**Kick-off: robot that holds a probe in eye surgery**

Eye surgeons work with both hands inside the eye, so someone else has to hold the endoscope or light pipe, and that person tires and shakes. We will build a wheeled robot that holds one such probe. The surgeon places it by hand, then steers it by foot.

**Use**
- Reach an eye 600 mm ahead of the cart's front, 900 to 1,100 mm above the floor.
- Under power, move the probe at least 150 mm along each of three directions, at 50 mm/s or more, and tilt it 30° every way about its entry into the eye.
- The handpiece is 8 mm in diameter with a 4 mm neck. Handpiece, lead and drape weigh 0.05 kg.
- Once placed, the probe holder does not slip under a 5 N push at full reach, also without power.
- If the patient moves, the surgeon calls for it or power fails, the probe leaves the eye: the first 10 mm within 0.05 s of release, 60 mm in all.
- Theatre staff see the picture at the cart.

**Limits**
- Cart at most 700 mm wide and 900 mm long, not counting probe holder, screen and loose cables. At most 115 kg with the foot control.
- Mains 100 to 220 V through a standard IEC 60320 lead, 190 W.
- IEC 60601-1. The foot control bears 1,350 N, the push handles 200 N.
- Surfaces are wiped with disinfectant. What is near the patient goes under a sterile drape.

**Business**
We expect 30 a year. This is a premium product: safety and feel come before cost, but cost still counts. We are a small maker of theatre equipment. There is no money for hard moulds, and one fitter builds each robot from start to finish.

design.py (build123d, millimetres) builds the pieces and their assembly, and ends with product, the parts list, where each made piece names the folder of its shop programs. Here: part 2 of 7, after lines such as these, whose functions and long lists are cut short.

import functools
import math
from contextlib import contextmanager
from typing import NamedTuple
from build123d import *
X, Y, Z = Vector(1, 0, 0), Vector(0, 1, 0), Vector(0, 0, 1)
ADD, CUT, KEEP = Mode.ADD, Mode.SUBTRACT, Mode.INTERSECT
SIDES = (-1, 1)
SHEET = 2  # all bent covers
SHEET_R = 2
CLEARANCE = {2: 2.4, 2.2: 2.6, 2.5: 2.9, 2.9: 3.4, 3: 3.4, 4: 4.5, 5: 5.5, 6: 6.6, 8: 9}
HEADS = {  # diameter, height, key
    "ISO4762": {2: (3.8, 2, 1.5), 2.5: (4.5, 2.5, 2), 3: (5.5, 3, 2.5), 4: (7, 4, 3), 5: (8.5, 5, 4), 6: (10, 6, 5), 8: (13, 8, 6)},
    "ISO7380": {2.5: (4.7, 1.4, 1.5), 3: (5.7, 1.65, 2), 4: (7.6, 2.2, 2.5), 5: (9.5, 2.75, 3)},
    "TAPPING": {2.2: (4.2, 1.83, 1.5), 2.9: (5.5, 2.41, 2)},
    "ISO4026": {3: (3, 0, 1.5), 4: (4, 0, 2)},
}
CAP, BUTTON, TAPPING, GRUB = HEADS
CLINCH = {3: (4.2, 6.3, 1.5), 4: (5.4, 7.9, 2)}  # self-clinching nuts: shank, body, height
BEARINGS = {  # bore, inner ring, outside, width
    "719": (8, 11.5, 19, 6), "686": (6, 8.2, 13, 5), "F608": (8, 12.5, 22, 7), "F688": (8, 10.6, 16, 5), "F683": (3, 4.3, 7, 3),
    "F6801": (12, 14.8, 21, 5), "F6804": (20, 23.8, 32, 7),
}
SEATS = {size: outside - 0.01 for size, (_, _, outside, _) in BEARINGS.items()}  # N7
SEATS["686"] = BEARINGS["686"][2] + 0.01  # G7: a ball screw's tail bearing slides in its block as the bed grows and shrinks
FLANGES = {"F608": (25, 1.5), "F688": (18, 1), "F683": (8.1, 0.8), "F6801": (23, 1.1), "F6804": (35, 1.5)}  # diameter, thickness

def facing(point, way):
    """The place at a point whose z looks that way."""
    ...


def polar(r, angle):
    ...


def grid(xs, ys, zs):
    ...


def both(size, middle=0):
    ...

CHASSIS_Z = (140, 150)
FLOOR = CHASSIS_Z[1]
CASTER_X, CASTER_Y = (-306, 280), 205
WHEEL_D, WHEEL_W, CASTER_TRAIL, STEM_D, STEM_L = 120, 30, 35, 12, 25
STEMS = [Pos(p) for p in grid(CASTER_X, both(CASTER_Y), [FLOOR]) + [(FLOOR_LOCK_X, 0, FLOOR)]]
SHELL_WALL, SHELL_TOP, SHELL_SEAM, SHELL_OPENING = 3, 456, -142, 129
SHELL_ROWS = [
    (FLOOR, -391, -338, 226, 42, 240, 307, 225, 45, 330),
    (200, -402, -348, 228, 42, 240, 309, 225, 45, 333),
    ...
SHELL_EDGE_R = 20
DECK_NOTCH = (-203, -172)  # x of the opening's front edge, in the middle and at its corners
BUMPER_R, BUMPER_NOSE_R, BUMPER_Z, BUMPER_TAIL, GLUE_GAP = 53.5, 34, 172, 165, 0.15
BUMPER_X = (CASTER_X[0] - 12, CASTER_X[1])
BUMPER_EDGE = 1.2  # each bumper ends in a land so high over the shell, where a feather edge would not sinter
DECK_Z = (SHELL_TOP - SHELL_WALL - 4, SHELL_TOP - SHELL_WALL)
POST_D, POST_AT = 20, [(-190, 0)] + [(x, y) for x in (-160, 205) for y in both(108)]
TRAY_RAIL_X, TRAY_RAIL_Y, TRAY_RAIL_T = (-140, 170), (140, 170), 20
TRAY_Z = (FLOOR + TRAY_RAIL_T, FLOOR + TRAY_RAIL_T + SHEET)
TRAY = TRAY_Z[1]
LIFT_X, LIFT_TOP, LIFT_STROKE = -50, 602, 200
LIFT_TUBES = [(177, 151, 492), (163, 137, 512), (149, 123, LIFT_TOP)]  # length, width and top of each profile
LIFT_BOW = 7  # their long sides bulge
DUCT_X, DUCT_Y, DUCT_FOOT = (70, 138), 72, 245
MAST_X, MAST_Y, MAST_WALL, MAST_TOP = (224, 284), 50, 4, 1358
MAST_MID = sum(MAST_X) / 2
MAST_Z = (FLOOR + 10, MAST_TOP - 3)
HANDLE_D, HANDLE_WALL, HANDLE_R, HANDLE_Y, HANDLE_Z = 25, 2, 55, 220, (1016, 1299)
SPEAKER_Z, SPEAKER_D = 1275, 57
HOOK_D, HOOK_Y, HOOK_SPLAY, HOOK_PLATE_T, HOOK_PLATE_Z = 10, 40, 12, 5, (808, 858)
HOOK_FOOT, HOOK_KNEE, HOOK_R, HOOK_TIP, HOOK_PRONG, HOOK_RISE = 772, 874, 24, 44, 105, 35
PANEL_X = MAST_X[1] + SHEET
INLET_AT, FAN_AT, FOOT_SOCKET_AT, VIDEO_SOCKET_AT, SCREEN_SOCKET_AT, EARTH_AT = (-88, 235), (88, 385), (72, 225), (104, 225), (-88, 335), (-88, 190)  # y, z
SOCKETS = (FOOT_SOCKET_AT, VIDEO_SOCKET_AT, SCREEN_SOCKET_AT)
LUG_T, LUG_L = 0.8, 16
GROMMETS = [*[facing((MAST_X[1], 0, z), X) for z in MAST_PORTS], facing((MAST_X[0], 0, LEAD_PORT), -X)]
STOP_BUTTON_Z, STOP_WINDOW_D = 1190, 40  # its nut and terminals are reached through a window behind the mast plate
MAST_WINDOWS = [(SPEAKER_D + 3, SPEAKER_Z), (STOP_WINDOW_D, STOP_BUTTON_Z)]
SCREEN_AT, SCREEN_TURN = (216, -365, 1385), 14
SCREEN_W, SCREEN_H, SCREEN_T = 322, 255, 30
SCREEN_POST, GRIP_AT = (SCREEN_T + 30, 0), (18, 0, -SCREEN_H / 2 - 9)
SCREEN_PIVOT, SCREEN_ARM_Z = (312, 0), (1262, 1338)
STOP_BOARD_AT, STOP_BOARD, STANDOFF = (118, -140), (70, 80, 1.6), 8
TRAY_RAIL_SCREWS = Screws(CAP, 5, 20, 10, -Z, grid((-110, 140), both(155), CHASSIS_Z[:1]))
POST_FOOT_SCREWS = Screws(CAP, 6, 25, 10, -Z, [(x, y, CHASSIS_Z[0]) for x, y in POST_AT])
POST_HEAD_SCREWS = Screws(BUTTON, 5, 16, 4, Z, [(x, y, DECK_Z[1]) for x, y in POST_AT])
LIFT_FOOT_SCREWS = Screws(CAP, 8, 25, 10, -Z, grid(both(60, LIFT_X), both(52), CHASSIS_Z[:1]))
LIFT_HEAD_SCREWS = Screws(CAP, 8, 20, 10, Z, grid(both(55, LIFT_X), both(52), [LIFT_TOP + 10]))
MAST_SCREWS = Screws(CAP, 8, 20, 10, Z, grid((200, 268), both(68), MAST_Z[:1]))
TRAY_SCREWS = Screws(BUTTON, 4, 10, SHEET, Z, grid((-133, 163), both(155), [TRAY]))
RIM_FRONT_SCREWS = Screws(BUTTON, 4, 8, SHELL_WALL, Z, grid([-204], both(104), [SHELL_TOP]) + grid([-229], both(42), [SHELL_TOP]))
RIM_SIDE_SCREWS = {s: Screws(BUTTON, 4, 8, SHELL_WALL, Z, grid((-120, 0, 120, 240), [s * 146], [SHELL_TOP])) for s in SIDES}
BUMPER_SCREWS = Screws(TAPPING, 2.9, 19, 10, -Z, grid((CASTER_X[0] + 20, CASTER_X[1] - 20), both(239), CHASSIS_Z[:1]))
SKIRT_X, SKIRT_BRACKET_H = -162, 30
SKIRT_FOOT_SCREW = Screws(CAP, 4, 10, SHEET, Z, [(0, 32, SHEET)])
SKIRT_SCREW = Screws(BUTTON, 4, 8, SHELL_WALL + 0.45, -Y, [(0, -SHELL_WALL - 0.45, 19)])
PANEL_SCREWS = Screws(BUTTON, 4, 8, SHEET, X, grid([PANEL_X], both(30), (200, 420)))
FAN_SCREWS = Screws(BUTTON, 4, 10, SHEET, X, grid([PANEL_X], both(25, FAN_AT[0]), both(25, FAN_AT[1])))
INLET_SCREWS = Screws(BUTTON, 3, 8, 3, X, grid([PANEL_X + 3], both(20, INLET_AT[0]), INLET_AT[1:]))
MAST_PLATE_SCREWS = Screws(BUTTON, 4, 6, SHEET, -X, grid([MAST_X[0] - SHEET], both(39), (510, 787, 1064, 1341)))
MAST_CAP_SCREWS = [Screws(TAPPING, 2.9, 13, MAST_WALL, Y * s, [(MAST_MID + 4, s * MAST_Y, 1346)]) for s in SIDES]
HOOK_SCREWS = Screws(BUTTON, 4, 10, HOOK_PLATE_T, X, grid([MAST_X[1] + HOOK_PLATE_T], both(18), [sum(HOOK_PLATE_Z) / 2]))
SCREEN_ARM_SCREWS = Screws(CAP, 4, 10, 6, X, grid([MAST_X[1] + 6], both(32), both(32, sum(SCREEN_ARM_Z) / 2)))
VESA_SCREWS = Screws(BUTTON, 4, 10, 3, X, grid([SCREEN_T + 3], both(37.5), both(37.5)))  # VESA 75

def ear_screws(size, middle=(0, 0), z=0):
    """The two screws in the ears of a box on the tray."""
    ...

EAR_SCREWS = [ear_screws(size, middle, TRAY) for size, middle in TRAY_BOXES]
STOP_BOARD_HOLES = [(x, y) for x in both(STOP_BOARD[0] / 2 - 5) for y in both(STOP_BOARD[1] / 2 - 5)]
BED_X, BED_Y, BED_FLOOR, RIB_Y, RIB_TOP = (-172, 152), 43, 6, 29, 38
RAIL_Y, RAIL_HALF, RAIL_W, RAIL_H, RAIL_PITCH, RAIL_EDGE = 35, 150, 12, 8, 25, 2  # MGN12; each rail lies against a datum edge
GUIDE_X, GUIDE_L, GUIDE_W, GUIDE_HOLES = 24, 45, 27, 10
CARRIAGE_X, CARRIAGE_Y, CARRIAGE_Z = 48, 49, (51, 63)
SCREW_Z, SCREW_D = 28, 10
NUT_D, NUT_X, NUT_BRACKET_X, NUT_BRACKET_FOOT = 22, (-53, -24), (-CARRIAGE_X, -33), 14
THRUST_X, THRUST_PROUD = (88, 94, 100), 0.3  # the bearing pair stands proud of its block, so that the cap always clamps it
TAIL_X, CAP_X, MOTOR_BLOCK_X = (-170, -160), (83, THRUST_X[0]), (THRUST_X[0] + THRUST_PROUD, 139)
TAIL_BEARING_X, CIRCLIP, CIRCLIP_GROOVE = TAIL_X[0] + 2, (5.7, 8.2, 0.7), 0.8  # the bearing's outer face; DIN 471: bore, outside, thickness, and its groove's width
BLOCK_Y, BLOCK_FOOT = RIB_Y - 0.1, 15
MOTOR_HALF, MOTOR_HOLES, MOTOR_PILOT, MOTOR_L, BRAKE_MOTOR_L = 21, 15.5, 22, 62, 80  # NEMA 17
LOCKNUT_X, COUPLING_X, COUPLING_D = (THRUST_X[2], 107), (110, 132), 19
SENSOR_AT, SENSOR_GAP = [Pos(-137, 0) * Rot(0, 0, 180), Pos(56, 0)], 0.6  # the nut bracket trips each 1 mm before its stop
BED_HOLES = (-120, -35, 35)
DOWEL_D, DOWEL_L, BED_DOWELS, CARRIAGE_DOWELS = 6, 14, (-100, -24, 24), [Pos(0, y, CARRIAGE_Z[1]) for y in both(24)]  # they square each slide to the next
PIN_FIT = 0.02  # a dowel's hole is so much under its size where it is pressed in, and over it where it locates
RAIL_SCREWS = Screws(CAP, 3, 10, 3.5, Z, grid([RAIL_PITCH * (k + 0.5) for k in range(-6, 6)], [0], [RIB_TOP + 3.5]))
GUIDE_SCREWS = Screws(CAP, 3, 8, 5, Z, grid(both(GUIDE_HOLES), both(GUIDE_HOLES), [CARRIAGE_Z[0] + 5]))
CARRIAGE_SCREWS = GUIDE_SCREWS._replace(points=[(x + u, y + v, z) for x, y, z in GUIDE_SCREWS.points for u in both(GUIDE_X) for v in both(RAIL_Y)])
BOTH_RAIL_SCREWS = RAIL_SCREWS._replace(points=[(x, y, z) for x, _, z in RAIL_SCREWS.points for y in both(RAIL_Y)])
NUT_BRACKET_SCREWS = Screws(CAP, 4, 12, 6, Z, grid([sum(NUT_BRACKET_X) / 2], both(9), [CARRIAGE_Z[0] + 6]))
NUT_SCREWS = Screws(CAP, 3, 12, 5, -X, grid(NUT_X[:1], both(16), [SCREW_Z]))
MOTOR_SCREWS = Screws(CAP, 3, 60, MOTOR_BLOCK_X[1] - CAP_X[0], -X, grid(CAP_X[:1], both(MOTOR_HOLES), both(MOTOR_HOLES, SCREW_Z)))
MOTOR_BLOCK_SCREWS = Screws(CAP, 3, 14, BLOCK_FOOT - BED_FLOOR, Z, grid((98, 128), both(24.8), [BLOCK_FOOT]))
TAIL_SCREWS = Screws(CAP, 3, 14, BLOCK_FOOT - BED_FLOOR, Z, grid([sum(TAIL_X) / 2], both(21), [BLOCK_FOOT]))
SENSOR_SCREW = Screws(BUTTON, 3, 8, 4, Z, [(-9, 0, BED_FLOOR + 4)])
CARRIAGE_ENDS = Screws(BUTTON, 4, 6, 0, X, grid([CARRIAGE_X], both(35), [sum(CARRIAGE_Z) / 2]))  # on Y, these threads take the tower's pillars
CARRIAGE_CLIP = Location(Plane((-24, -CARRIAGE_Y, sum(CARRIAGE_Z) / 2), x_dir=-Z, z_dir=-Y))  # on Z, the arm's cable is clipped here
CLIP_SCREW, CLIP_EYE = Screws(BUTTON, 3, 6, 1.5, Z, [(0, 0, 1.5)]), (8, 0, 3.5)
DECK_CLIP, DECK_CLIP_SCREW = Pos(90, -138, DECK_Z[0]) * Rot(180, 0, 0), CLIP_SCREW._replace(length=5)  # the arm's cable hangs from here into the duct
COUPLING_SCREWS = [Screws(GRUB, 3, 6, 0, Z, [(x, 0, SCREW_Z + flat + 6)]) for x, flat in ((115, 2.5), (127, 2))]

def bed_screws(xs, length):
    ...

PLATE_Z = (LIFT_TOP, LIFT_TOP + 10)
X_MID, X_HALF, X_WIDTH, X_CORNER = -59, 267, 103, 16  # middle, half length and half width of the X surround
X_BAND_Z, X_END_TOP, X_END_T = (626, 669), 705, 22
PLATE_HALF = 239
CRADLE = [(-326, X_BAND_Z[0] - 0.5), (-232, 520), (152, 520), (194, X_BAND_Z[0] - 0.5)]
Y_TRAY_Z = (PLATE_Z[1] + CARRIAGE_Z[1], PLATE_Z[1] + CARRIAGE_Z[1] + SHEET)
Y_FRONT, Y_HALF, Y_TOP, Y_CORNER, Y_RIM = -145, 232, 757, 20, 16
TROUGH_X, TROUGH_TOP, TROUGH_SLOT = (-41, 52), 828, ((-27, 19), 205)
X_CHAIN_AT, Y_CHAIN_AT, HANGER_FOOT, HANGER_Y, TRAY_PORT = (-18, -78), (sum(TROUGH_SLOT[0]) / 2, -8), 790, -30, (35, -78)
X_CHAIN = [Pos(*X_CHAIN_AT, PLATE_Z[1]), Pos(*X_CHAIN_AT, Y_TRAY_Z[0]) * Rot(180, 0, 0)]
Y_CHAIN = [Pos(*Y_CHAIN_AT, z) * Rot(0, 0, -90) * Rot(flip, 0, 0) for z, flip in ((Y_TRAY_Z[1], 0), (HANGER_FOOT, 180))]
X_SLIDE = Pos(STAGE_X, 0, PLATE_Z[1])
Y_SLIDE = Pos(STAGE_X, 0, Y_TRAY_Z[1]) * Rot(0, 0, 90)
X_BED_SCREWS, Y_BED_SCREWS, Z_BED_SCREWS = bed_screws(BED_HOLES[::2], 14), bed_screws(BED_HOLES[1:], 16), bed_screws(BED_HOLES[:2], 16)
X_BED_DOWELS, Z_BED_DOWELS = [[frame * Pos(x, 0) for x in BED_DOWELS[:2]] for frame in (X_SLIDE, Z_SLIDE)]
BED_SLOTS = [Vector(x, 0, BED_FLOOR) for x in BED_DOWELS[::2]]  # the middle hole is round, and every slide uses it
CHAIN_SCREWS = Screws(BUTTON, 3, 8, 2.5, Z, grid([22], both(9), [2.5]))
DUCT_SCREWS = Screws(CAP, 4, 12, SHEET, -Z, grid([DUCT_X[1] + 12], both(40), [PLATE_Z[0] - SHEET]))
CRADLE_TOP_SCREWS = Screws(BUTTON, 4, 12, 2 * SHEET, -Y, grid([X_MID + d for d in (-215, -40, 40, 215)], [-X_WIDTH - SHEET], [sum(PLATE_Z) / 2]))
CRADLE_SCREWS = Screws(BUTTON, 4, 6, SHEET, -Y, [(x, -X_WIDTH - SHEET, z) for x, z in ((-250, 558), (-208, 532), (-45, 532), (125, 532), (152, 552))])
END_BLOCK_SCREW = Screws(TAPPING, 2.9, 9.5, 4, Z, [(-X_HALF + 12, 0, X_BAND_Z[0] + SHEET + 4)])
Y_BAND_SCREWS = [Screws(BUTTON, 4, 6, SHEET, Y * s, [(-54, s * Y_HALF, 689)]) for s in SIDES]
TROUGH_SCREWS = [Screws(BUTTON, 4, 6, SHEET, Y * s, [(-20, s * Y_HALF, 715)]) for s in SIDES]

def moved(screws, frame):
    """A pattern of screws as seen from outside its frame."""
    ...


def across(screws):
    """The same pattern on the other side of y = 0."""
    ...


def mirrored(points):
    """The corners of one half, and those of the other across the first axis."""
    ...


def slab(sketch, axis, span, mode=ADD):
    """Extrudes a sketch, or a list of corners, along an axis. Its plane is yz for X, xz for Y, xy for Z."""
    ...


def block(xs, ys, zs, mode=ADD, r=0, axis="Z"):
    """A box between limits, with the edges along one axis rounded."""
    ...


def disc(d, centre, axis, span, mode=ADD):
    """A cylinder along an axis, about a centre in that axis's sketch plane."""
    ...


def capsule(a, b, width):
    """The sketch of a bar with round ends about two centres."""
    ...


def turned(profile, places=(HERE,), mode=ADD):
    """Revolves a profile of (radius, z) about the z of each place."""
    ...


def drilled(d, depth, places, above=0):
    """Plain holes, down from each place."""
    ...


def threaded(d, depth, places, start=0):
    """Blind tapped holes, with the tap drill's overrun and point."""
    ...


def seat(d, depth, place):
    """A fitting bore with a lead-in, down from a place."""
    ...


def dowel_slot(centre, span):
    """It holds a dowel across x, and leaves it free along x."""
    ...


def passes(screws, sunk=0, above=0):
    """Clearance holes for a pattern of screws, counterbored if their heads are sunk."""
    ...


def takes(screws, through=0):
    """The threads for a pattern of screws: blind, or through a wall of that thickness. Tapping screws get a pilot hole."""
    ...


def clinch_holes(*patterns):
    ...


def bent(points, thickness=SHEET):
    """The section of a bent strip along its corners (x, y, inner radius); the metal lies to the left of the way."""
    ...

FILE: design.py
def flange(a, b, out, up, height):
    """Bends a flange up from the sheet's edge a-b, which lies on its outer face."""
    a, b, reach = Vector(a), Vector(b), SHEET_R + SHEET
    section = Plane(a, x_dir=out, z_dir=out.cross(up)) * bent([(-1, 0), (reach, 0, SHEET_R), (reach, height)])
    extrude(section, amount=(b - a).length, dir=(b - a).normalized())


def ball_row(size, gap):
    _, land, _, width = BEARINGS[size]
    (low, high), r = both(width / 6 + gap / 5, width / 2), land / 2 + gap
    return [(r, low), (r + 0.6, low), (r + 0.6, high), (r, high)]


def make_inner_ring(size):
    """A bearing's face, and its flange if it has one, is at z = 0; it reaches toward +z."""
    bore, land, _, width = BEARINGS[size]
    with BuildPart() as ring:
        turned([(bore / 2, 0), (land / 2, 0), *ball_row(size, 0), (land / 2, width), (bore / 2, width)])
    return ring.part


def make_outer_ring(size):
    _, land, outside, width = BEARINGS[size]
    rim, step = FLANGES.get(size, (outside, 0))
    with BuildPart() as ring:
        turned([(land / 2 + 0.2, 0), *([(rim / 2, 0), (rim / 2, step)] if step else []), (outside / 2, step), (outside / 2, width), (land / 2 + 0.2, width), *reversed(ball_row(size, 0.2))])
    return ring.part


def make_screw(kind, d, length):
    head, height, key = HEADS[kind][d]
    crown = [(head / 2, 0.9 * height), (0.45 * head, height)] if kind == CAP else [(head / 2, 0.15 * height), (0.45 * head, 0.4 * height), (0.37 * head, 0.75 * height), (0.26 * head, height)]
    tip = [(0.3, -length), (d / 2, 0.8 * d - length)] if kind == TAPPING else [(0.38 * d, -length), (d / 2, 0.12 * d - length)]
    with BuildPart() as screw:
        turned([(0, -length), *tip, (d / 2, 0), *([(head / 2, 0), *crown] if height else []), (0, height)])
        with BuildSketch(Plane.XY.offset(height)):
            RegularPolygon(key / 2, 6, major_radius=False)
        extrude(amount=-0.55 * (height or d), mode=CUT)
    return screw.part


def make_clinch_nut(d):
    shank, body, height = CLINCH[d]
    with BuildPart() as nut:
        turned([(d / 2, -0.9), (shank / 2, -0.9), (shank / 2, 0), (body / 2, 0), (body / 2, height), (d / 2, height)])
    return nut.part


def make_ring(bore, outside, width):
    with BuildPart() as ring:
        turned([(bore / 2, 0), (outside / 2, 0), (outside / 2, width), (bore / 2, width)])
    return ring.part


# ---- Cart ----
def shell_section(k, inset):
    """One level of the base shell; inset moves its faces inward, square to their slope."""
    low, row, high = SHELL_ROWS[max(k - 1, 0)], SHELL_ROWS[k], SHELL_ROWS[min(k + 1, len(SHELL_ROWS) - 1)]
    slope = [(b - a) / (high[0] - low[0]) for a, b in zip(low, high)]
    drop = inset if row is high else 0
    z, nose, xf, yf, rf, widest, xr, yr, rr, tail = [v - drop * s for v, s in zip(row, slope)]
    front, side, rear = [inset * math.hypot(1, slope[i]) for i in (1, 5, 9)]
    mitre = lambda wall, bow, half: (wall - side * math.sin(angle := 2 * math.atan(bow / half))) / math.cos(angle)
    xf, xr = xf + mitre(front, xf - nose, yf), xr - mitre(rear, tail - xr, yr)
    corners = [(xf, side - yf), (xr, side - yr), (xr, yr - side), (xf, yf - side)]
    with BuildSketch(Plane.XY.offset(z)) as sketch:
        with BuildLine():
            for a, middle, b in zip(corners, [(0, side - widest), (tail - rear, 0), (0, widest - side), (nose + front, 0)], corners[1:] + corners[:1]):
                ThreePointArc(a, middle, b)
        make_face()
        fillet(sketch.vertices().filter_by(lambda v: v.X < 0), rf - inset)
        fillet(sketch.vertices().filter_by(lambda v: v.X > 0), rr - inset)
    return sketch.sketch


@functools.cache
def shell_body(inset=0):
    """The base shell as one solid: skirt, flank and shoulder."""
    levels = [shell_section(k, inset) for k in range(len(SHELL_ROWS))]
    with BuildPart() as body:
        loft(levels[:2])
        loft(levels[1:4])
        loft(levels[3:])
        fillet(body.faces().sort_by(Axis.Z)[-1].edges(), SHELL_EDGE_R - inset)
    return body.part


def skirt_frame(side):
    """The place on the chassis, just inside the skirt, where the front cover is screwed; y points inward."""
    wall = min(shell_section(0, SHELL_WALL).edges(), key=lambda e: e.distance_to((SKIRT_X, side * CASTER_Y, FLOOR)))
    point = wall.closest_points((SKIRT_X, side * 228, FLOOR))[0]
    along = wall.tangent_at(point)
    return Location(Plane(point, x_dir=along * (-side * math.copysign(1, along.X)), z_dir=Z))


def deck_notch():
    with BuildSketch() as sketch:
        with BuildLine():
            ThreePointArc((DECK_NOTCH[1], -SHELL_OPENING), (DECK_NOTCH[0], 0), (DECK_NOTCH[1], SHELL_OPENING))
            Polyline((DECK_NOTCH[1], SHELL_OPENING), (0, SHELL_OPENING), (0, -SHELL_OPENING), (DECK_NOTCH[1], -SHELL_OPENING))
        make_face()
        fillet(sketch.vertices().filter_by(lambda v: v.X < 0), 8)
    return sketch.sketch


def make_front_cover():
    with BuildPart() as cover:
        add(shell_body())
        add(shell_body(SHELL_WALL), mode=CUT)
        block((SHELL_SEAM - 0.5, 400), both(300), (0, 500), CUT)
        slab(deck_notch(), "Z", (DECK_Z[0], 500), CUT)
        passes(RIM_FRONT_SCREWS, above=1)
        drilled(CLEARANCE[4], SHELL_WALL + 1, [skirt_frame(s) * SKIRT_SCREW.seats[0] for s in SIDES], 1)
    return cover.part


def make_side_cover(side):
    with BuildPart() as cover:
        add(shell_body())
        add(shell_body(SHELL_WALL), mode=CUT)
        block((SHELL_SEAM + 0.5, 400), (side * SHELL_OPENING, side * 300), (0, 500), KEEP)
        passes(RIM_SIDE_SCREWS[side], above=1)
    return cover.part


def bumper_body(end, side, inset):
    """A teardrop over a caster, its tail along the flank."""
    x, y, r, out = BUMPER_X[end], side * CASTER_Y, BUMPER_R - inset, SIDES[end]
    with BuildPart() as body:
        with BuildSketch(Plane((x, y, BUMPER_Z), x_dir=X * out, z_dir=Z)):
            with BuildLine():
                nose = CenterArc((BUMPER_R - BUMPER_NOSE_R,) * 2, BUMPER_NOSE_R - inset, 0, 90)
                tail = TangentArc(nose @ 1, (-BUMPER_TAIL, 12 - inset), tangent=(-1, 0))
                Polyline(tail @ 1, (-BUMPER_TAIL, 0), (r, 0), nose @ 0)
            make_face()
        revolve(axis=Axis((x, y, BUMPER_Z), X))
        block(both(400), both(300), (0, FLOOR + (10 if inset else 0)), CUT)
    return body.part


def make_bumper(end, side):
    with BuildPart() as bumper:
        add(bumper_body(end, side, 0))
        add(bumper_body(end, side, 4), mode=CUT)
        add(shell_body(-BUMPER_EDGE), mode=CUT)
        extrude(bumper.faces().filter_by(GeomType.BSPLINE), amount=2 * BUMPER_EDGE, dir=Vector(-SIDES[end], -side).normalized())  # the land
        add(shell_body(-GLUE_GAP), mode=CUT)
        with BuildPart(mode=Mode.PRIVATE) as relief:  # it bears on the skirt only, clear of the formed edges
            add(shell_body(-4 * GLUE_GAP))
            block(both(500), both(300), both(20, BUMPER_Z + 2), CUT)
        add(relief.part, mode=CUT)
        takes(BUMPER_SCREWS)
    return bumper.part


def make_chassis():
    with BuildPart() as plate:
        slab(mirrored([(-346, 245, 38), (-266, 245, 20), (-233, 215, 30), (207, 215, 30), (240, 245, 20), (320, 245, 38)]), "Z", CHASSIS_Z)
        drilled(STEM_D + 1, 10, STEMS)
        for screws in (TRAY_RAIL_SCREWS, POST_FOOT_SCREWS, LIFT_FOOT_SCREWS, BUMPER_SCREWS):
            passes(screws)
        takes(MAST_SCREWS, 10)
        drilled(4, 12, [skirt_frame(s) * SKIRT_FOOT_SCREW.seats[0] for s in SIDES])
        for x in (-300, -275, -250, -225):  # air comes in under the computer
            slab(capsule((x, -70), (x, 70), 11), "Z", CHASSIS_Z, CUT)
    return plate.part


def make_tray_rail():
    with BuildPart() as bar:
        block(TRAY_RAIL_X, TRAY_RAIL_Y, (FLOOR, TRAY_Z[0]))
        takes(TRAY_RAIL_SCREWS)
        takes(TRAY_SCREWS)
    return bar.part


def make_post():
    height = DECK_Z[0] - FLOOR
    with BuildPart() as post:
        disc(POST_D, (0, 0), "Z", (0, height))
        threaded(6, 17, [facing((0, 0, 0), -Z)])
        threaded(5, 14, [Pos(0, 0, height)])
    return post.part


def make_tray():
    with BuildPart() as tray:
        slab(mirrored([(-325, 105, 8), (-190, 135, 8), (-145, 175, 8), (-145, 200, 8), (170, 200, 8), (170, 84, 3), (-144, 84, 4)]), "Z", TRAY_Z)
        drilled(POST_D + 4, SHEET, [Pos(x, y, TRAY) for x, y in POST_AT[:3]])
        for x in (-300, -275, -250, -225):
            slab(capsule((x, -60), (x, 60), 11), "Z", TRAY_Z, CUT)
        passes(TRAY_SCREWS)
        clinch_holes(*EAR_SCREWS)
        drilled(4.2, SHEET, [Pos(*STOP_BOARD_AT, TRAY) * Pos(x, y) for x, y in STOP_BOARD_HOLES])
    return tray.part


def lift_section(length, width, r):
    (front, back), corner = both(length / 2, LIFT_X), width / 2 + 2 - LIFT_BOW
    with BuildSketch() as section:
        with BuildLine():
            for s in SIDES:
                ThreePointArc((front, s * corner), (LIFT_X, s * (corner + LIFT_BOW)), (back, s * corner))
            for x in (front, back):
                Line((x, -corner), (x, corner))
        make_face()
        fillet(section.vertices(), r)
    return section.sketch


def make_deck():
    with BuildPart() as deck:
        slab(mirrored([(-241, 50, 60), (-217, 118, 30), (-160, 153, 30), (250, 153, 10), (MAST_X[1], 120, 8), (MAST_X[1], MAST_Y + 1), (MAST_X[0] - 1, MAST_Y + 1, 2)]), "Z", DECK_Z)
        slab(lift_section(LIFT_TUBES[0][0] + 3, LIFT_TUBES[0][1] + 3, 9), "Z", DECK_Z, CUT)
        block((DUCT_X[0] - 3, DUCT_X[1] + 3), both(DUCT_Y + 3), DECK_Z, CUT, r=4)
        passes(POST_HEAD_SCREWS)
        for screws in (RIM_FRONT_SCREWS, *RIM_SIDE_SCREWS.values()):
            takes(screws, 4)
        takes(moved(DECK_CLIP_SCREW, DECK_CLIP), 4)
    return deck.part


def make_skirt_bracket():
    with BuildPart() as bracket:
        slab(bent([(0, SKIRT_BRACKET_H), (0, 0, SHEET_R), (42, 0)]), "X", both(10))
        passes(SKIRT_FOOT_SCREW)
        clinch_holes(SKIRT_SCREW)
    return bracket.part


def make_rear_panel():
    half = SHELL_OPENING - 0.5
    with BuildPart() as panel:
        slab(bent([(330, half), (MAST_X[1], half, SHEET_R), (MAST_X[1], -half, SHEET_R), (330, -half)]), "Z", (FLOOR, DECK_Z[1]))
        slab([(319, FLOOR), (319, 210), (313, 330), (300, DECK_Z[1]), (335, DECK_Z[1]), (335, FLOOR)], "Y", both(half), CUT)
        wall = (MAST_X[1], PANEL_X)
        block(wall, both(13), both(20, FLOOR), CUT, r=4, axis="X")  # passes the floor lock's nut
        block(wall, both(14, INLET_AT[0]), both(24, INLET_AT[1]), CUT, r=2, axis="X")  # IEC 60320 C14 inlet module
        for k, reach in enumerate((10, 20, 24, 24, 20, 10)):
            z = FAN_AT[1] + 8 * (k - 2.5)
            slab(capsule((FAN_AT[0] - reach + 2, z), (FAN_AT[0] + reach - 2, z), 4.5), "X", wall, CUT)
        for at in SOCKETS:
            disc(16.3, at, "X", wall, CUT)
        disc(4, EARTH_AT, "X", wall, CUT)
        for screws in (PANEL_SCREWS, FAN_SCREWS):
            passes(screws)
        clinch_holes(INLET_SCREWS)
    return panel.part


def make_caster_stem():
    with BuildPart() as stem:
        turned([(0, -8), (29, -8), (29, -3), (26, 0), (STEM_D / 2, 0), (STEM_D / 2, STEM_L), (0, STEM_L)])
    return stem.part


def make_caster_fork(hooded):
    """Origin on the swivel axis under the chassis; the wheel trails toward +x. The front forks have a side brake pedal."""
    axle, half = (CASTER_TRAIL, WHEEL_D / 2 - CHASSIS_Z[0]), 33 if hooded else WHEEL_W / 2 + 4
    with BuildPart() as fork:
        disc(58, (0, 0), "Z", (-14, -8.2))
        cheek = [(-28, -14), (48, -14), (68, -50, 20), (axle[0] + 14, axle[1] - 12, 10), (axle[0] - 14, axle[1] - 12, 10), (-20, -50, 20)] if hooded else [(-18, -14), (52, -14), (axle[0] + 13, axle[1] - 12, 10), (axle[0] - 13, axle[1] - 12, 10)]
        slab(cheek, "Y", both(half))
        if hooded:
            block((-28, 70), both(half), (-100, 0), KEEP, r=14)
        disc(WHEEL_D + 4, axle, "Y", both(WHEEL_W / 2 + 1), CUT)
        if not hooded:
            block((-30, 70), both(WHEEL_W / 2 + 1), (-100, -17), CUT)
            for s in SIDES:
                disc(17, axle, "Y", (s * half, s * (half + 9)))
        disc(10, axle, "Y", both(half))
    return fork.part


def make_brake_pedal():
    x, z, y = CASTER_TRAIL, WHEEL_D / 2 - CHASSIS_Z[0], WHEEL_W / 2 + 4
    with BuildPart() as pedal:
        slab([(x - 48, z + 12), (x, z + 10), (x + 48, z + 2), (x + 48, z - 2), (x, z - 14, 10), (x - 48, z + 8)], "Y", (-y - 3, -y))
        slab([(x - 48, z + 12), (x - 24, z + 11), (x - 24, z + 8), (x - 48, z + 9)], "Y", (-y - 22, -y))
        slab([(x + 48, z + 2), (x + 24, z + 6), (x + 24, z + 3), (x + 48, z - 1)], "Y", (-y - 22, -y))
        disc(17, (x, z), "Y", (-y - 4, -y), CUT)
    return pedal.part


def make_wheel_hub():
    r, w = WHEEL_D / 2 - 12, WHEEL_W / 2
    with BuildPart() as hub:
        turned([(5.05, -w), (12, -w), (14, -6), (r - 7, -6), (r - 5, -w + 1), (r, -w + 1), (r, w - 1), (r - 5, w - 1), (r - 7, 6), (14, 6), (12, w), (5.05, w)], [facing((CASTER_TRAIL, 0, WHEEL_D / 2 - CHASSIS_Z[0]), Y)])
    return hub.part


def make_tyre():
    r, w = WHEEL_D / 2, WHEEL_W / 2
    with BuildPart() as tyre:
        turned([(r - 12, -w), (r, -w, 9), (r, w, 9), (r - 12, w)], [facing((CASTER_TRAIL, 0, r - CHASSIS_Z[0]), Y)])
    return tyre.part


def make_floor_lock():
    with BuildPart() as lock:
        turned([(0, 0), (42, 0, 3), (42, 14, 5), (16, 24), (12, 24), (12, 70), (20, 70), (20, 132), (26, 132), (26, CHASSIS_Z[0]), (STEM_D / 2, CHASSIS_Z[0]), (STEM_D / 2, CHASSIS_Z[0] + STEM_L), (0, CHASSIS_Z[0] + STEM_L)])
        slab([(15, 95), (15, 105), (32, 88), (32, 80)], "Y", both(14))
    return lock.part


def make_lift_base():
    (length, width, top), (inner_length, inner_width, _) = LIFT_TUBES[:2]
    with BuildPart() as tube:
        slab(lift_section(length, width, 8), "Z", (FLOOR, top))
        chamfer(tube.edges().group_by(Axis.Z)[-1], 4)
        slab(lift_section(inner_length + 0.4, inner_width + 0.4, 6), "Z", (FLOOR + 22, top), CUT)
        drilled(8, 26, LIFT_FOOT_SCREWS.seats)
    return tube.part


def make_lift_ram():
    with BuildPart() as ram:
        for length, width, top in LIFT_TUBES[1:]:
            slab(lift_section(length, width, 6), "Z", (FLOOR + 22, top))
        drilled(8, 21, LIFT_HEAD_SCREWS.seats)
    return ram.part


def make_box(size, fins=0):
    """A bought box of electronics with two ears; its terminals are on top."""
    length, width, height = size
    with BuildPart() as box:
        block(both(length / 2), both(width / 2), (0, height), r=2)
        block(both(9), both(width / 2 + 12), (0, SHEET), r=3)
        for k in range(fins):
            block(both(2, (k - (fins - 1) / 2) * 9), both(width / 2 - 20), (height - 6, height), CUT)
        passes(ear_screws(size))
    return box.part


def make_board(size, holes=(), d=3.2):
    with BuildPart() as board:
        block(both(size[0] / 2), both(size[1] / 2), (0, size[2]))
        if holes:
            drilled(d, size[2], [Pos(x, y, size[2]) for x, y in holes])
    return board.part


def make_inlet():
    y, z = INLET_AT
    with BuildPart() as inlet:
        block((PANEL_X - 52, PANEL_X), both(13.7, y), both(23.7, z), r=2, axis="X")
        block((PANEL_X, PANEL_X + 3), both(25, y), both(27, z), r=6, axis="X")
        slab([(y - 12, z - 21), (y + 12, z - 21), (y + 12, z - 9), (y + 7, z - 4), (y - 7, z - 4), (y - 12, z - 9)], "X", (PANEL_X - 12, PANEL_X + 3), CUT)
        block((PANEL_X + 3, PANEL_X + 7), both(9, y), (z + 10, z + 22))
        passes(INLET_SCREWS)
    return inlet.part


def make_fan():
    with BuildPart() as fan:
        span = (MAST_X[1] - 20, MAST_X[1])
        block(span, both(30, FAN_AT[0]), both(30, FAN_AT[1]), r=4, axis="X")
        disc(57, FAN_AT, "X", span, CUT)
        disc(26, FAN_AT, "X", span)
        for angle in (0, 60, 120):
            slab(capsule(Vector(FAN_AT) + polar(28, angle), Vector(FAN_AT) - polar(28, angle), 3), "X", (span[0], span[0] + 3))
        drilled(4, 22, FAN_SCREWS.seats)
    return fan.part


def make_socket():
    """A round panel socket; the panel's face is z = 0."""
    with BuildPart() as socket:
        turned([(0, -22), (7, -22), (7, -9), (8, -9), (8, 0), (10, 0), (10, 2), (8, 2), (8, 12), (6, 12), (6, 3), (0, 3)])
    return socket.part


def make_nut(d, flats, height):
    with BuildPart() as nut:
        with BuildSketch():
            RegularPolygon(flats / 2, 6, major_radius=False)
            Circle(d / 2, mode=CUT)
        extrude(amount=height)
    return nut.part


def make_earth_stud():
    with BuildPart() as stud:
        turned([(0, 0), (2, 0), (2, 15.5), (1.55, 16), (0, 16)])
    return stud.part


def make_earth_lug():
    with BuildPart() as lug:
        disc(8, (0, 0), "Z", (0, LUG_T))
        block((0, 9), both(2), (0, LUG_T))
        disc(4.4, (0, 2.25), "X", (8, LUG_L))
        disc(4.3, (0, 0), "Z", (0, LUG_T), CUT)
    return lug.part


def make_mast():
    with BuildPart() as mast:
        block(MAST_X, both(MAST_Y), MAST_Z, r=2 * MAST_WALL)
        block((MAST_X[0] + MAST_WALL, MAST_X[1] - MAST_WALL), both(MAST_Y - MAST_WALL), MAST_Z, CUT, r=MAST_WALL)
        for d, z in MAST_WINDOWS:
            disc(d, (0, z), "X", (MAST_X[0], MAST_X[0] + MAST_WALL), CUT)
        drilled(22, MAST_WALL, GROMMETS)
        drilled(22.3, MAST_WALL, [facing((MAST_X[1], 0, STOP_BUTTON_Z), X)])
        drilled(4.5, MAST_WALL, [facing((MAST_MID, s * MAST_Y, z), Y * s) for s in SIDES for z in HANDLE_Z])  # vents the handles for welding
        for screws in (MAST_PLATE_SCREWS, PANEL_SCREWS, HOOK_SCREWS, SCREEN_ARM_SCREWS):
            takes(screws, MAST_WALL)
        for screws in MAST_CAP_SCREWS:
            passes(screws)
    return mast.part


def make_mast_foot():
    with BuildPart() as foot:
        block((186, MAST_X[1]), both(82), (FLOOR, MAST_Z[0]), r=6)
        disc(20, (MAST_MID, 0), "Z", (FLOOR, MAST_Z[0]), CUT)
        passes(MAST_SCREWS)
    return foot.part


def make_handle():
    """Origin on the mast's axis, half way up the loop."""
    half = (HANDLE_Z[1] - HANDLE_Z[0]) / 2
    with BuildPart() as handle:
        with BuildLine(Plane.YZ):
            FilletPolyline((MAST_Y, half), (HANDLE_Y, half), (HANDLE_Y, -half), (MAST_Y, -half), radius=HANDLE_R)
        with BuildSketch(Plane((0, MAST_Y, half), z_dir=Y)):
            Circle(HANDLE_D / 2)
            Circle(HANDLE_D / 2 - HANDLE_WALL, mode=CUT)
        sweep()
    return handle.part


def make_mast_plate():
    span = (MAST_X[0] - SHEET, MAST_X[0])
    with BuildPart() as plate:
        block(span, both(MAST_Y - 0.5), (DECK_Z[1] + 0.5, MAST_TOP), r=2, axis="X")
        for y in range(-25, 26, 10):
            for s in SIDES:
                slab(capsule((y, SPEAKER_Z + s * 6), (y, SPEAKER_Z + s * 27), 4), "X", span, CUT)
        passes(MAST_PLATE_SCREWS)
    return plate.part


def make_mast_cap():
    gap = MAST_WALL + 0.2
    with BuildPart() as cap:
        block(MAST_X, both(MAST_Y), (MAST_Z[1], MAST_TOP), r=2 * MAST_WALL)
        block((MAST_X[0] + 12, MAST_X[1] - 12), both(MAST_Y - gap), (1338, MAST_Z[1]), r=2)
        block((MAST_X[0] + 15, MAST_X[1] - 15), both(MAST_Y - 16), (1338, MAST_Z[1]), CUT, r=2)
        for screws in MAST_CAP_SCREWS:
            takes(screws)
    return cap.part


def make_speaker():
    with BuildPart() as speaker:
        r = SPEAKER_D / 2
        turned([(r, 0), (r, -3), (14, -12), (14, -20), (0, -20), (0, -7), (9, -7), (r - 4, 0)], [facing((MAST_X[0], 0, SPEAKER_Z), -X)])
    return speaker.part


def make_stop_button():
    with BuildPart() as button:
        turned([(0, -32), (10, -32), (10, -10), (11, -10), (11, 0), (15, 0), (15, 6), (9, 6), (9, 14), (19, 14), (19, 24, 6), (0, 26)], [facing((MAST_X[1], 0, STOP_BUTTON_Z), X)])
    return button.part


def make_grommet(wall):
    with BuildPart() as grommet:
        turned([(8.5, 2), (14, 2), (14, 0), (11, 0), (11, -wall), (13, -wall), (11, -wall - 2), (8.5, -wall - 2)])
    return grommet.part


def make_hook_plate():
    with BuildPart() as plate:
        block((MAST_X[1], MAST_X[1] + HOOK_PLATE_T), both(MAST_Y - 2), HOOK_PLATE_Z, r=4, axis="X")
        passes(HOOK_SCREWS)
    return plate.part


def make_hook():
    """Origin on the upright's axis, on the floor. The prong and the lower bow take the coiled leads."""
    prong = tuple(Vector(0, HOOK_KNEE) + polar(HOOK_PRONG, HOOK_RISE))
    with BuildPart() as hook:
        with BuildLine(Plane.XZ):
            Line((2 * HOOK_R, HOOK_FOOT + HOOK_TIP), (2 * HOOK_R, HOOK_FOOT + HOOK_R))
            CenterArc((HOOK_R, HOOK_FOOT + HOOK_R), HOOK_R, 0, -180)
            FilletPolyline((0, HOOK_FOOT + HOOK_R), (0, HOOK_KNEE), prong, radius=2 * HOOK_D)
        with BuildSketch(Plane((2 * HOOK_R, 0, HOOK_FOOT + HOOK_TIP))):
            Circle(HOOK_D / 2)
        sweep()
    return hook.part


def make_screen_bracket():
    with BuildPart() as bracket:
        block((MAST_X[1], MAST_X[1] + 6), both(42), SCREEN_ARM_Z, r=5, axis="X")
        for zs in ((SCREEN_ARM_Z[0], SCREEN_ARM_Z[0] + 14), (SCREEN_ARM_Z[1] - 14, SCREEN_ARM_Z[1])):
            slab([(MAST_X[1], -18), (SCREEN_PIVOT[0] + 18, -18, 17), (SCREEN_PIVOT[0] + 18, 18, 17), (MAST_X[1], 18)], "Z", zs)
        disc(12, SCREEN_PIVOT, "Z", SCREEN_ARM_Z)
        passes(SCREEN_ARM_SCREWS)
    return bracket.part


def make_screen_arm():
    """In the screen's frame: the two bars that reach from the mast, and the swivel post."""
    pivot = (SCREEN.inverse() * Pos(*SCREEN_PIVOT, SCREEN_AT[2])).position
    knee, post, zs = (pivot.X - 34, 112), SCREEN_POST, [z - SCREEN_AT[2] for z in (SCREEN_ARM_Z[0] + 14.2, SCREEN_ARM_Z[1] - 14.2)]
    with BuildPart() as arm:
        slab(capsule((pivot.X, pivot.Y), knee, 30), "Z", zs)
        slab(capsule(knee, post, 30), "Z", zs)
        disc(16, post, "Z", (zs[1], 15))
        disc(12, (pivot.X, pivot.Y), "Z", zs, CUT)
    return arm.part


def make_screen_head():
    post, foot = SCREEN_POST, SCREEN_ARM_Z[1] - 14.2 - SCREEN_AT[2]
    with BuildPart() as head:
        disc(30, post, "Z", (foot, 22))
        block((SCREEN_T, post[0]), both(12), both(20))
        block((SCREEN_T, SCREEN_T + 3), both(46), both(46), r=6, axis="X")
        slab([(SCREEN_T, -40), (SCREEN_T, GRIP_AT[2] + 8), (6, GRIP_AT[2] + 8), (6, GRIP_AT[2]), (SCREEN_T + 3, GRIP_AT[2], 4), (SCREEN_T + 3, -40)], "Y", both(13))
        drilled(8, 8, [facing(GRIP_AT, -Z)])
        disc(16.1, post, "Z", (foot, 15.1), CUT)
        passes(VESA_SCREWS)
    return head.part


def make_screen_grip():
    with BuildPart() as grip:
        turned([(0, 8), (4, 8), (4, 0), (13.5, 0), (15, -50, 200), (12.5, -98, 4), (0, -98)], [Pos(GRIP_AT)])
    return grip.part


def make_screen_bezel():
    with BuildPart() as bezel:
        block((0, 8), both(SCREEN_W / 2), both(SCREEN_H / 2), r=22, axis="X")
        fillet(bezel.edges().group_by(Axis.X)[0], 3)
        block((0, 2), both(150), (-64, 95), CUT, r=2, axis="X")
    return bezel.part


def make_screen_glass():
    with BuildPart() as glass:
        block((0.3, 2), both(150), (-64, 95), r=2, axis="X")
    return glass.part


def make_screen_case():
    with BuildPart() as case:
        block((8, SCREEN_T), both(SCREEN_W / 2), both(SCREEN_H / 2), r=22, axis="X")
        fillet(case.edges().group_by(Axis.X)[-1], 8)
        for y in both(112):  # two latches on the top edge, and a port cover on the left one
            block((11, 21), both(7, y), (SCREEN_H / 2, SCREEN_H / 2 + 2.5), r=2)
        block((10, 21), (SCREEN_W / 2, SCREEN_W / 2 + 3), (10, 60), r=3, axis="Y")
        drilled(4, 11, VESA_SCREWS.seats)
    return case.part


SCREEN = Pos(SCREEN_AT) * Rot(0, 0, SCREEN_TURN)


# ---- Slide ----
ON_SCREW = Location(Plane((0, 0, SCREW_Z), x_dir=Z, z_dir=X))  # z runs along the ball screw

def make_bed():
    with BuildPart() as bed:
        block(BED_X, both(BED_Y), (0, RIB_TOP + RAIL_EDGE))
        block(BED_X, both(RAIL_Y + RAIL_W / 2), (RIB_TOP, RIB_TOP + RAIL_EDGE), CUT)
        block(BED_X, both(RIB_Y), (BED_FLOOR, RIB_TOP), CUT)
        drilled(DOWEL_D + PIN_FIT, BED_FLOOR, [Pos(BED_DOWELS[1], 0, BED_FLOOR)])
        for centre in BED_SLOTS:
            dowel_slot(centre, (0, BED_FLOOR))
        takes(BOTH_RAIL_SCREWS)
        takes(MOTOR_BLOCK_SCREWS, BED_FLOOR)
        takes(TAIL_SCREWS, BED_FLOOR)
        for at in SENSOR_AT:
            takes(moved(SENSOR_SCREW, at), BED_FLOOR)
        passes(bed_screws(BED_HOLES, 16))
    return bed.part


def make_rail():
    with BuildPart() as rail:
        block(both(RAIL_HALF), both(RAIL_W / 2), (RIB_TOP, RIB_TOP + RAIL_H))
        for y in both(RAIL_W / 2):
            disc(2, (y, RIB_TOP + 5.5), "X", both(RAIL_HALF), CUT)
        passes(RAIL_SCREWS, sunk=5)
    return rail.part


def make_guide_block():
    with BuildPart() as guide:
        block(both(GUIDE_L / 2), both(GUIDE_W / 2), (RIB_TOP + 3, CARRIAGE_Z[0] - 0.5))
        block(both(16), both(GUIDE_W / 2), (RIB_TOP + 3, CARRIAGE_Z[0]))
        block(both(GUIDE_L / 2), both(RAIL_W / 2 + 0.03), (RIB_TOP, RIB_TOP + RAIL_H + 0.03), CUT)
        drilled(3, 9, GUIDE_SCREWS.seats)
    return guide.part


def make_carriage():
    with BuildPart() as carriage:
        block(both(CARRIAGE_X), both(CARRIAGE_Y), CARRIAGE_Z, r=2)
        passes(CARRIAGE_SCREWS, sunk=7)
        passes(NUT_BRACKET_SCREWS, sunk=6)
        drilled(5, 12, [Pos(p) for p in grid(both(14), both(35), CARRIAGE_Z[1:]) + grid(both(20), both(14), CARRIAGE_Z[1:])])
        drilled(DOWEL_D - PIN_FIT, DOWEL_L - 7, CARRIAGE_DOWELS)
        for angle in (0, 180):
            takes(moved(CARRIAGE_ENDS, Rot(0, 0, angle)))
        takes(moved(CLIP_SCREW, CARRIAGE_CLIP))
    return carriage.part


def make_nut_bracket():
    with BuildPart() as bracket:
        slab([(-21, NUT_BRACKET_FOOT, 3), (21, NUT_BRACKET_FOOT, 3), (21, CARRIAGE_Z[0]), (-21, CARRIAGE_Z[0])], "X", NUT_BRACKET_X)
        seat(NUT_D + 0.05, NUT_BRACKET_X[1] - NUT_BRACKET_X[0], facing((NUT_BRACKET_X[0], 0, SCREW_Z), -X))
        takes(NUT_BRACKET_SCREWS)
        takes(NUT_SCREWS, NUT_BRACKET_X[1] - NUT_BRACKET_X[0])
    return bracket.part


def footed(half, top):
    """The section of a block that stands between the bed's ribs."""
    return [(-BLOCK_Y, BED_FLOOR), (BLOCK_Y, BED_FLOOR), (BLOCK_Y, BLOCK_FOOT), (half, BLOCK_FOOT), (half, top), (-half, top), (-half, BLOCK_FOOT), (-BLOCK_Y, BLOCK_FOOT)]


def make_motor_block():
    start, end = MOTOR_BLOCK_X
    with BuildPart() as housing:
        slab(footed(MOTOR_HALF, SCREW_Z + MOTOR_HALF), "X", MOTOR_BLOCK_X)
        seat(SEATS["719"], THRUST_X[2] - start, facing((start, 0, SCREW_Z), -X))
        disc(16.5, (0, SCREW_Z), "X", MOTOR_BLOCK_X, CUT)
        seat(MOTOR_PILOT + 0.05, end - LOCKNUT_X[0] - 2, facing((end, 0, SCREW_Z), X))  # a socket reaches the locknut through this bore
        block(COUPLING_X, both(6), (SCREW_Z, SCREW_Z + MOTOR_HALF), CUT, r=4.5)  # reaches the coupling's set screws
        drilled(CLEARANCE[4], MOTOR_SCREWS.grip, MOTOR_SCREWS.seats)
        passes(MOTOR_BLOCK_SCREWS)
    return housing.part


def make_bearing_cap():
    with BuildPart() as cap:
        block(CAP_X, both(MOTOR_HALF), both(MOTOR_HALF, SCREW_Z), r=4, axis="X")
        disc(15, (0, SCREW_Z), "X", CAP_X, CUT)
        passes(MOTOR_SCREWS)
    return cap.part


def make_tail_block():
    with BuildPart() as tail:
        slab(footed(14, SCREW_Z + 13), "X", TAIL_X)
        seat(SEATS["686"], TAIL_X[1] - TAIL_X[0], facing((TAIL_X[0], 0, SCREW_Z), -X))
        passes(TAIL_SCREWS)
    return tail.part


def make_ball_screw():
    with BuildPart() as screw:
        turned([(0, TAIL_X[0]), (3.003, TAIL_X[0]), (3.003, TAIL_X[1] - 3), (4, TAIL_X[1] - 3), (4, TAIL_X[1] + 1), (SCREW_D / 2, TAIL_X[1] + 1), (SCREW_D / 2, THRUST_X[0]), (4, THRUST_X[0]), (4, LOCKNUT_X[1] + 1), (3, LOCKNUT_X[1] + 1), (3, 120), (0, 120)], [ON_SCREW])
        block((COUPLING_X[0], 120), both(4), (SCREW_Z + 2.5, SCREW_Z + 4), CUT)
        add(ON_SCREW * Pos(0, 0, TAIL_BEARING_X - CIRCLIP_GROOVE) * make_ring(*CIRCLIP[:2], CIRCLIP_GROOVE), mode=CUT)
        with BuildSketch(ON_SCREW * Pos(0, 0, TAIL_X[0])):  # a key holds the screw while its locknut is tightened
            RegularPolygon(1.5, 6, major_radius=False)
        extrude(amount=4, mode=CUT)
    return screw.part


def make_ball_nut():
    with BuildPart() as nut:
        disc(NUT_D, (0, SCREW_Z), "X", NUT_X)
        block((NUT_X[0], NUT_BRACKET_X[0]), both(20), both(NUT_D / 2 + 0.5, SCREW_Z), r=8, axis="X")
        disc(SCREW_D + 0.06, (0, SCREW_Z), "X", NUT_X, CUT)
        passes(NUT_SCREWS)
    return nut.part


def make_locknut():
    start, end = LOCKNUT_X
    with BuildPart() as nut:
        add(ON_SCREW * Pos(0, 0, start) * make_ring(8, 11, 2))
        add(ON_SCREW * Pos(0, 0, start + 2) * make_nut(8, 13, end - start - 2))
    return nut.part


def make_coupling():
    start, end = COUPLING_X
    with BuildPart() as coupling:
        turned([(3, start), (COUPLING_D / 2, start), (COUPLING_D / 2, start + 8), (7, start + 8), (7, end - 8), (COUPLING_D / 2, end - 8), (COUPLING_D / 2, end), (2.5, end), (2.5, 121), (3, 121)], [ON_SCREW])
        for screws in COUPLING_SCREWS:
            drilled(3, 7, screws.seats, 2)
    return coupling.part


def make_motor(length):
    face = MOTOR_BLOCK_X[1]
    with BuildPart() as motor:
        block((face, face + length), both(MOTOR_HALF), both(MOTOR_HALF, SCREW_Z))
        chamfer(motor.edges().filter_by(Axis.X), 3)
        disc(MOTOR_PILOT, (0, SCREW_Z), "X", (face - 2, face))
        disc(5.06, (0, SCREW_Z), "X", (face - 2, face + 8), CUT)
        disc(22.4, (0, SCREW_Z), "X", (face + 8, face + 40), CUT)
        drilled(3, MOTOR_SCREWS.length + 1, MOTOR_SCREWS.seats)
    return motor.part


def make_motor_rotor():
    face = MOTOR_BLOCK_X[1]
    with BuildPart() as rotor:
        turned([(0, 122), (2.5, 122), (2.5, face + 8.05), (11, face + 8.05), (11, face + 39.95), (0, face + 39.95)], [ON_SCREW])
        block((122, 134), both(4), (SCREW_Z + 2, SCREW_Z + 4), CUT)
    return rotor.part


def make_limit_sensor():
    with BuildPart() as sensor:
        block((-5, 13), both(4), (BED_FLOOR, NUT_BRACKET_FOOT - SENSOR_GAP))
        block((-13, -5), both(4), (BED_FLOOR, BED_FLOOR + 4))
        passes(SENSOR_SCREW)
    return sensor.part


# ---- Stage ----
def make_stage_plate():
    with BuildPart() as plate:
        block(both(PLATE_HALF, X_MID), both(X_WIDTH - SHEET), PLATE_Z, r=5)
        block((112, 134), both(84), PLATE_Z, CUT, r=8)  # cables come up from the duct
        passes(LIFT_HEAD_SCREWS)
        takes(moved(X_BED_SCREWS, X_SLIDE), 10)
        drilled(DOWEL_D - PIN_FIT, PLATE_Z[1] - PLATE_Z[0], X_BED_DOWELS)
        takes(moved(CHAIN_SCREWS, X_CHAIN[0]), 10)
        takes(DUCT_SCREWS, 10)
        takes(CRADLE_TOP_SCREWS)
        takes(across(CRADLE_TOP_SCREWS))
    return plate.part


def make_duct():
    top, back = PLATE_Z[0] - SHEET_R - SHEET, DUCT_X[1]
    with BuildPart() as duct:
        slab(bent([(DUCT_X[0], -DUCT_Y), (back, -DUCT_Y, SHEET_R), (back, DUCT_Y, SHEET_R), (DUCT_X[0], DUCT_Y)]), "Z", (DUCT_FOOT, top - 3))
        block((back - SHEET, back), both(55), (DUCT_FOOT, top))
        flange((back - SHEET, -55, top), (back - SHEET, 55, top), Z, X, 22)
        passes(DUCT_SCREWS)
    return duct.part


def make_x_band():
    """Half of the X surround, about the surround's middle. A lip under its end carries the end block."""
    front, low, high = -X_HALF, *X_BAND_Z
    lip = low + SHEET_R + SHEET
    with BuildPart() as band:
        slab(bent([(-0.25, X_WIDTH), (front, X_WIDTH, X_CORNER), (front, -X_WIDTH, X_CORNER), (-0.25, -X_WIDTH)]), "Z", (PLATE_Z[0], X_END_TOP))
        block((front + X_END_T, 0), both(X_WIDTH), (high, X_END_TOP), CUT)
        block((front, 12 - PLATE_HALF), both(X_WIDTH), (PLATE_Z[0], low), CUT)
        block((front, front + SHEET), both(32), (low, lip + 1), CUT)
        block((front, front + SHEET), both(30), (lip, lip + 1))
        flange((front, -30, lip), (front, 30, lip), -Z, X, X_END_T - 1)
        takes(END_BLOCK_SCREW, SHEET)
        for screws in (CRADLE_TOP_SCREWS, across(CRADLE_TOP_SCREWS)):
            passes(moved(screws, Pos(-X_MID, 0)))
    return band.part


def make_end_block():
    front, half, foot = -X_HALF + SHEET + 0.2, X_WIDTH - SHEET - 0.2, X_BAND_Z[0] + SHEET
    with BuildPart() as end:
        slab(mirrored([(front, half, X_CORNER - 0.2), (-X_HALF + X_END_T, half)]), "Z", (foot, X_END_TOP))
        block((front, front + 3), both(half), (foot, foot + 3), CUT)
        for s in SIDES:
            block((front, -X_HALF + X_END_T - 2.5), (s * 7, s * half), (foot, X_END_TOP - 3), CUT)
        passes(END_BLOCK_SCREW, sunk=80)
    return end.part


def make_cradle_pan():
    half = X_WIDTH - SHEET_R - SHEET
    nose, front, back, tail = [Vector(x, 0, z) for x, z in CRADLE]
    rise, climb = (nose - front).normalized(), (tail - back).normalized()
    with BuildPart() as pan:
        slab(bent([(p.X, p.Z, r) for p, r in ((nose - rise * 2.5, 0), (front, SHEET_R), (back, SHEET_R), (tail - climb * 1.5, 0))]), "Y", both(half))
        block((-128, DUCT_X[1] + 2), both(DUCT_Y + 3), both(5, front.Z), CUT, r=6)
        for s in SIDES:
            edge = Y * s * half
            flange(front + X * 14 + edge, back - X * 16 + edge, Y * s, Z, 20)
            flange(front + rise * 26 + edge, front + rise * 70 + edge, Y * s, Y.cross(rise), 20)
            flange(back + climb * 20 + edge, back + climb * 60 + edge, Y * s, climb.cross(Y), 20)
        clinch_holes(CRADLE_SCREWS, across(CRADLE_SCREWS))
    return pan.part


def make_cradle_side():
    with BuildPart() as side:
        slab([(x, z, 2) for x, z in CRADLE], "Y", (-X_WIDTH - SHEET, -X_WIDTH))
        passes(CRADLE_SCREWS)
        passes(CRADLE_TOP_SCREWS)
    return side.part


def make_y_tray():
    half, floor = Y_HALF - SHEET - SHEET_R - SHEET, Y_TRAY_Z[0]
    with BuildPart() as tray:
        slab(mirrored([(Y_FRONT + SHEET, half, Y_CORNER), (TROUGH_X[1], half, 2)]), "Z", Y_TRAY_Z)
        for s in SIDES:
            flange((-66, s * half, floor), (-43, s * half, floor), Y * s, Z, 24)
            flange((-34, s * half, floor), (-6, s * half, floor), Y * s, Z, 50)
        disc(22, TRAY_PORT, "Z", Y_TRAY_Z, CUT)
        drilled(DOWEL_D + 0.6, SHEET, [X_SLIDE * at * Pos(0, 0, SHEET) for at in CARRIAGE_DOWELS])
        drilled(CLEARANCE[5], BED_FLOOR + SHEET, moved(Y_BED_SCREWS, Y_SLIDE).seats)
        clinch_holes(*Y_BAND_SCREWS, *TROUGH_SCREWS, moved(CHAIN_SCREWS, X_CHAIN[1]), moved(CHAIN_SCREWS, Y_CHAIN[0]))
    return tray.part


def make_y_band():
    end = TROUGH_X[0] - 0.3
    with BuildPart() as band:
        slab(bent([(end, Y_HALF), (Y_FRONT, Y_HALF, Y_CORNER), (Y_FRONT, -Y_HALF, Y_CORNER), (end, -Y_HALF)]), "Z", (Y_TRAY_Z[0], Y_TOP))
        for screws in Y_BAND_SCREWS:
            passes(screws)
    return band.part


def make_y_rim():
    """Fills one end of the Y band, and takes the bellows' end frame. Origin half way up, so that it serves both ends."""
    front, half = Y_FRONT + SHEET + GLUE_GAP, Y_HALF - SHEET - GLUE_GAP
    with BuildPart() as end:
        slab([(front, 0), (front, half, Y_CORNER - GLUE_GAP), (TROUGH_X[0] - 0.3, half), (TROUGH_X[0] - 0.3, 0)], "Z", both(8))
        block((Y_FRONT, 0), (0, Y_HALF - Y_RIM), both(8), CUT)
    return end.part


def arch(half, foot, top, r):
    return [(half, foot), (half, top, r), (-half, top, r), (-half, foot)]


def make_trough_hood():
    with BuildPart() as hood:
        slab(bent(arch(Y_HALF, Y_TRAY_Z[0], TROUGH_TOP, Y_CORNER)), "X", TROUGH_X)
        block(TROUGH_SLOT[0], both(TROUGH_SLOT[1]), (TROUGH_TOP - SHEET, TROUGH_TOP), CUT, r=1)
        for screws in TROUGH_SCREWS:
            passes(screws)
    return hood.part


def make_trough_wall():
    with BuildPart() as wall:
        slab(arch(Y_HALF - SHEET, Y_TRAY_Z[1], TROUGH_TOP - SHEET, Y_CORNER), "X", (0, SHEET))
        block((0, SHEET), (203, 223), (Y_TRAY_Z[1] - 6, Y_TRAY_Z[1] + 16), CUT, r=5, axis="X")  # the Y motor's cable
    return wall.part
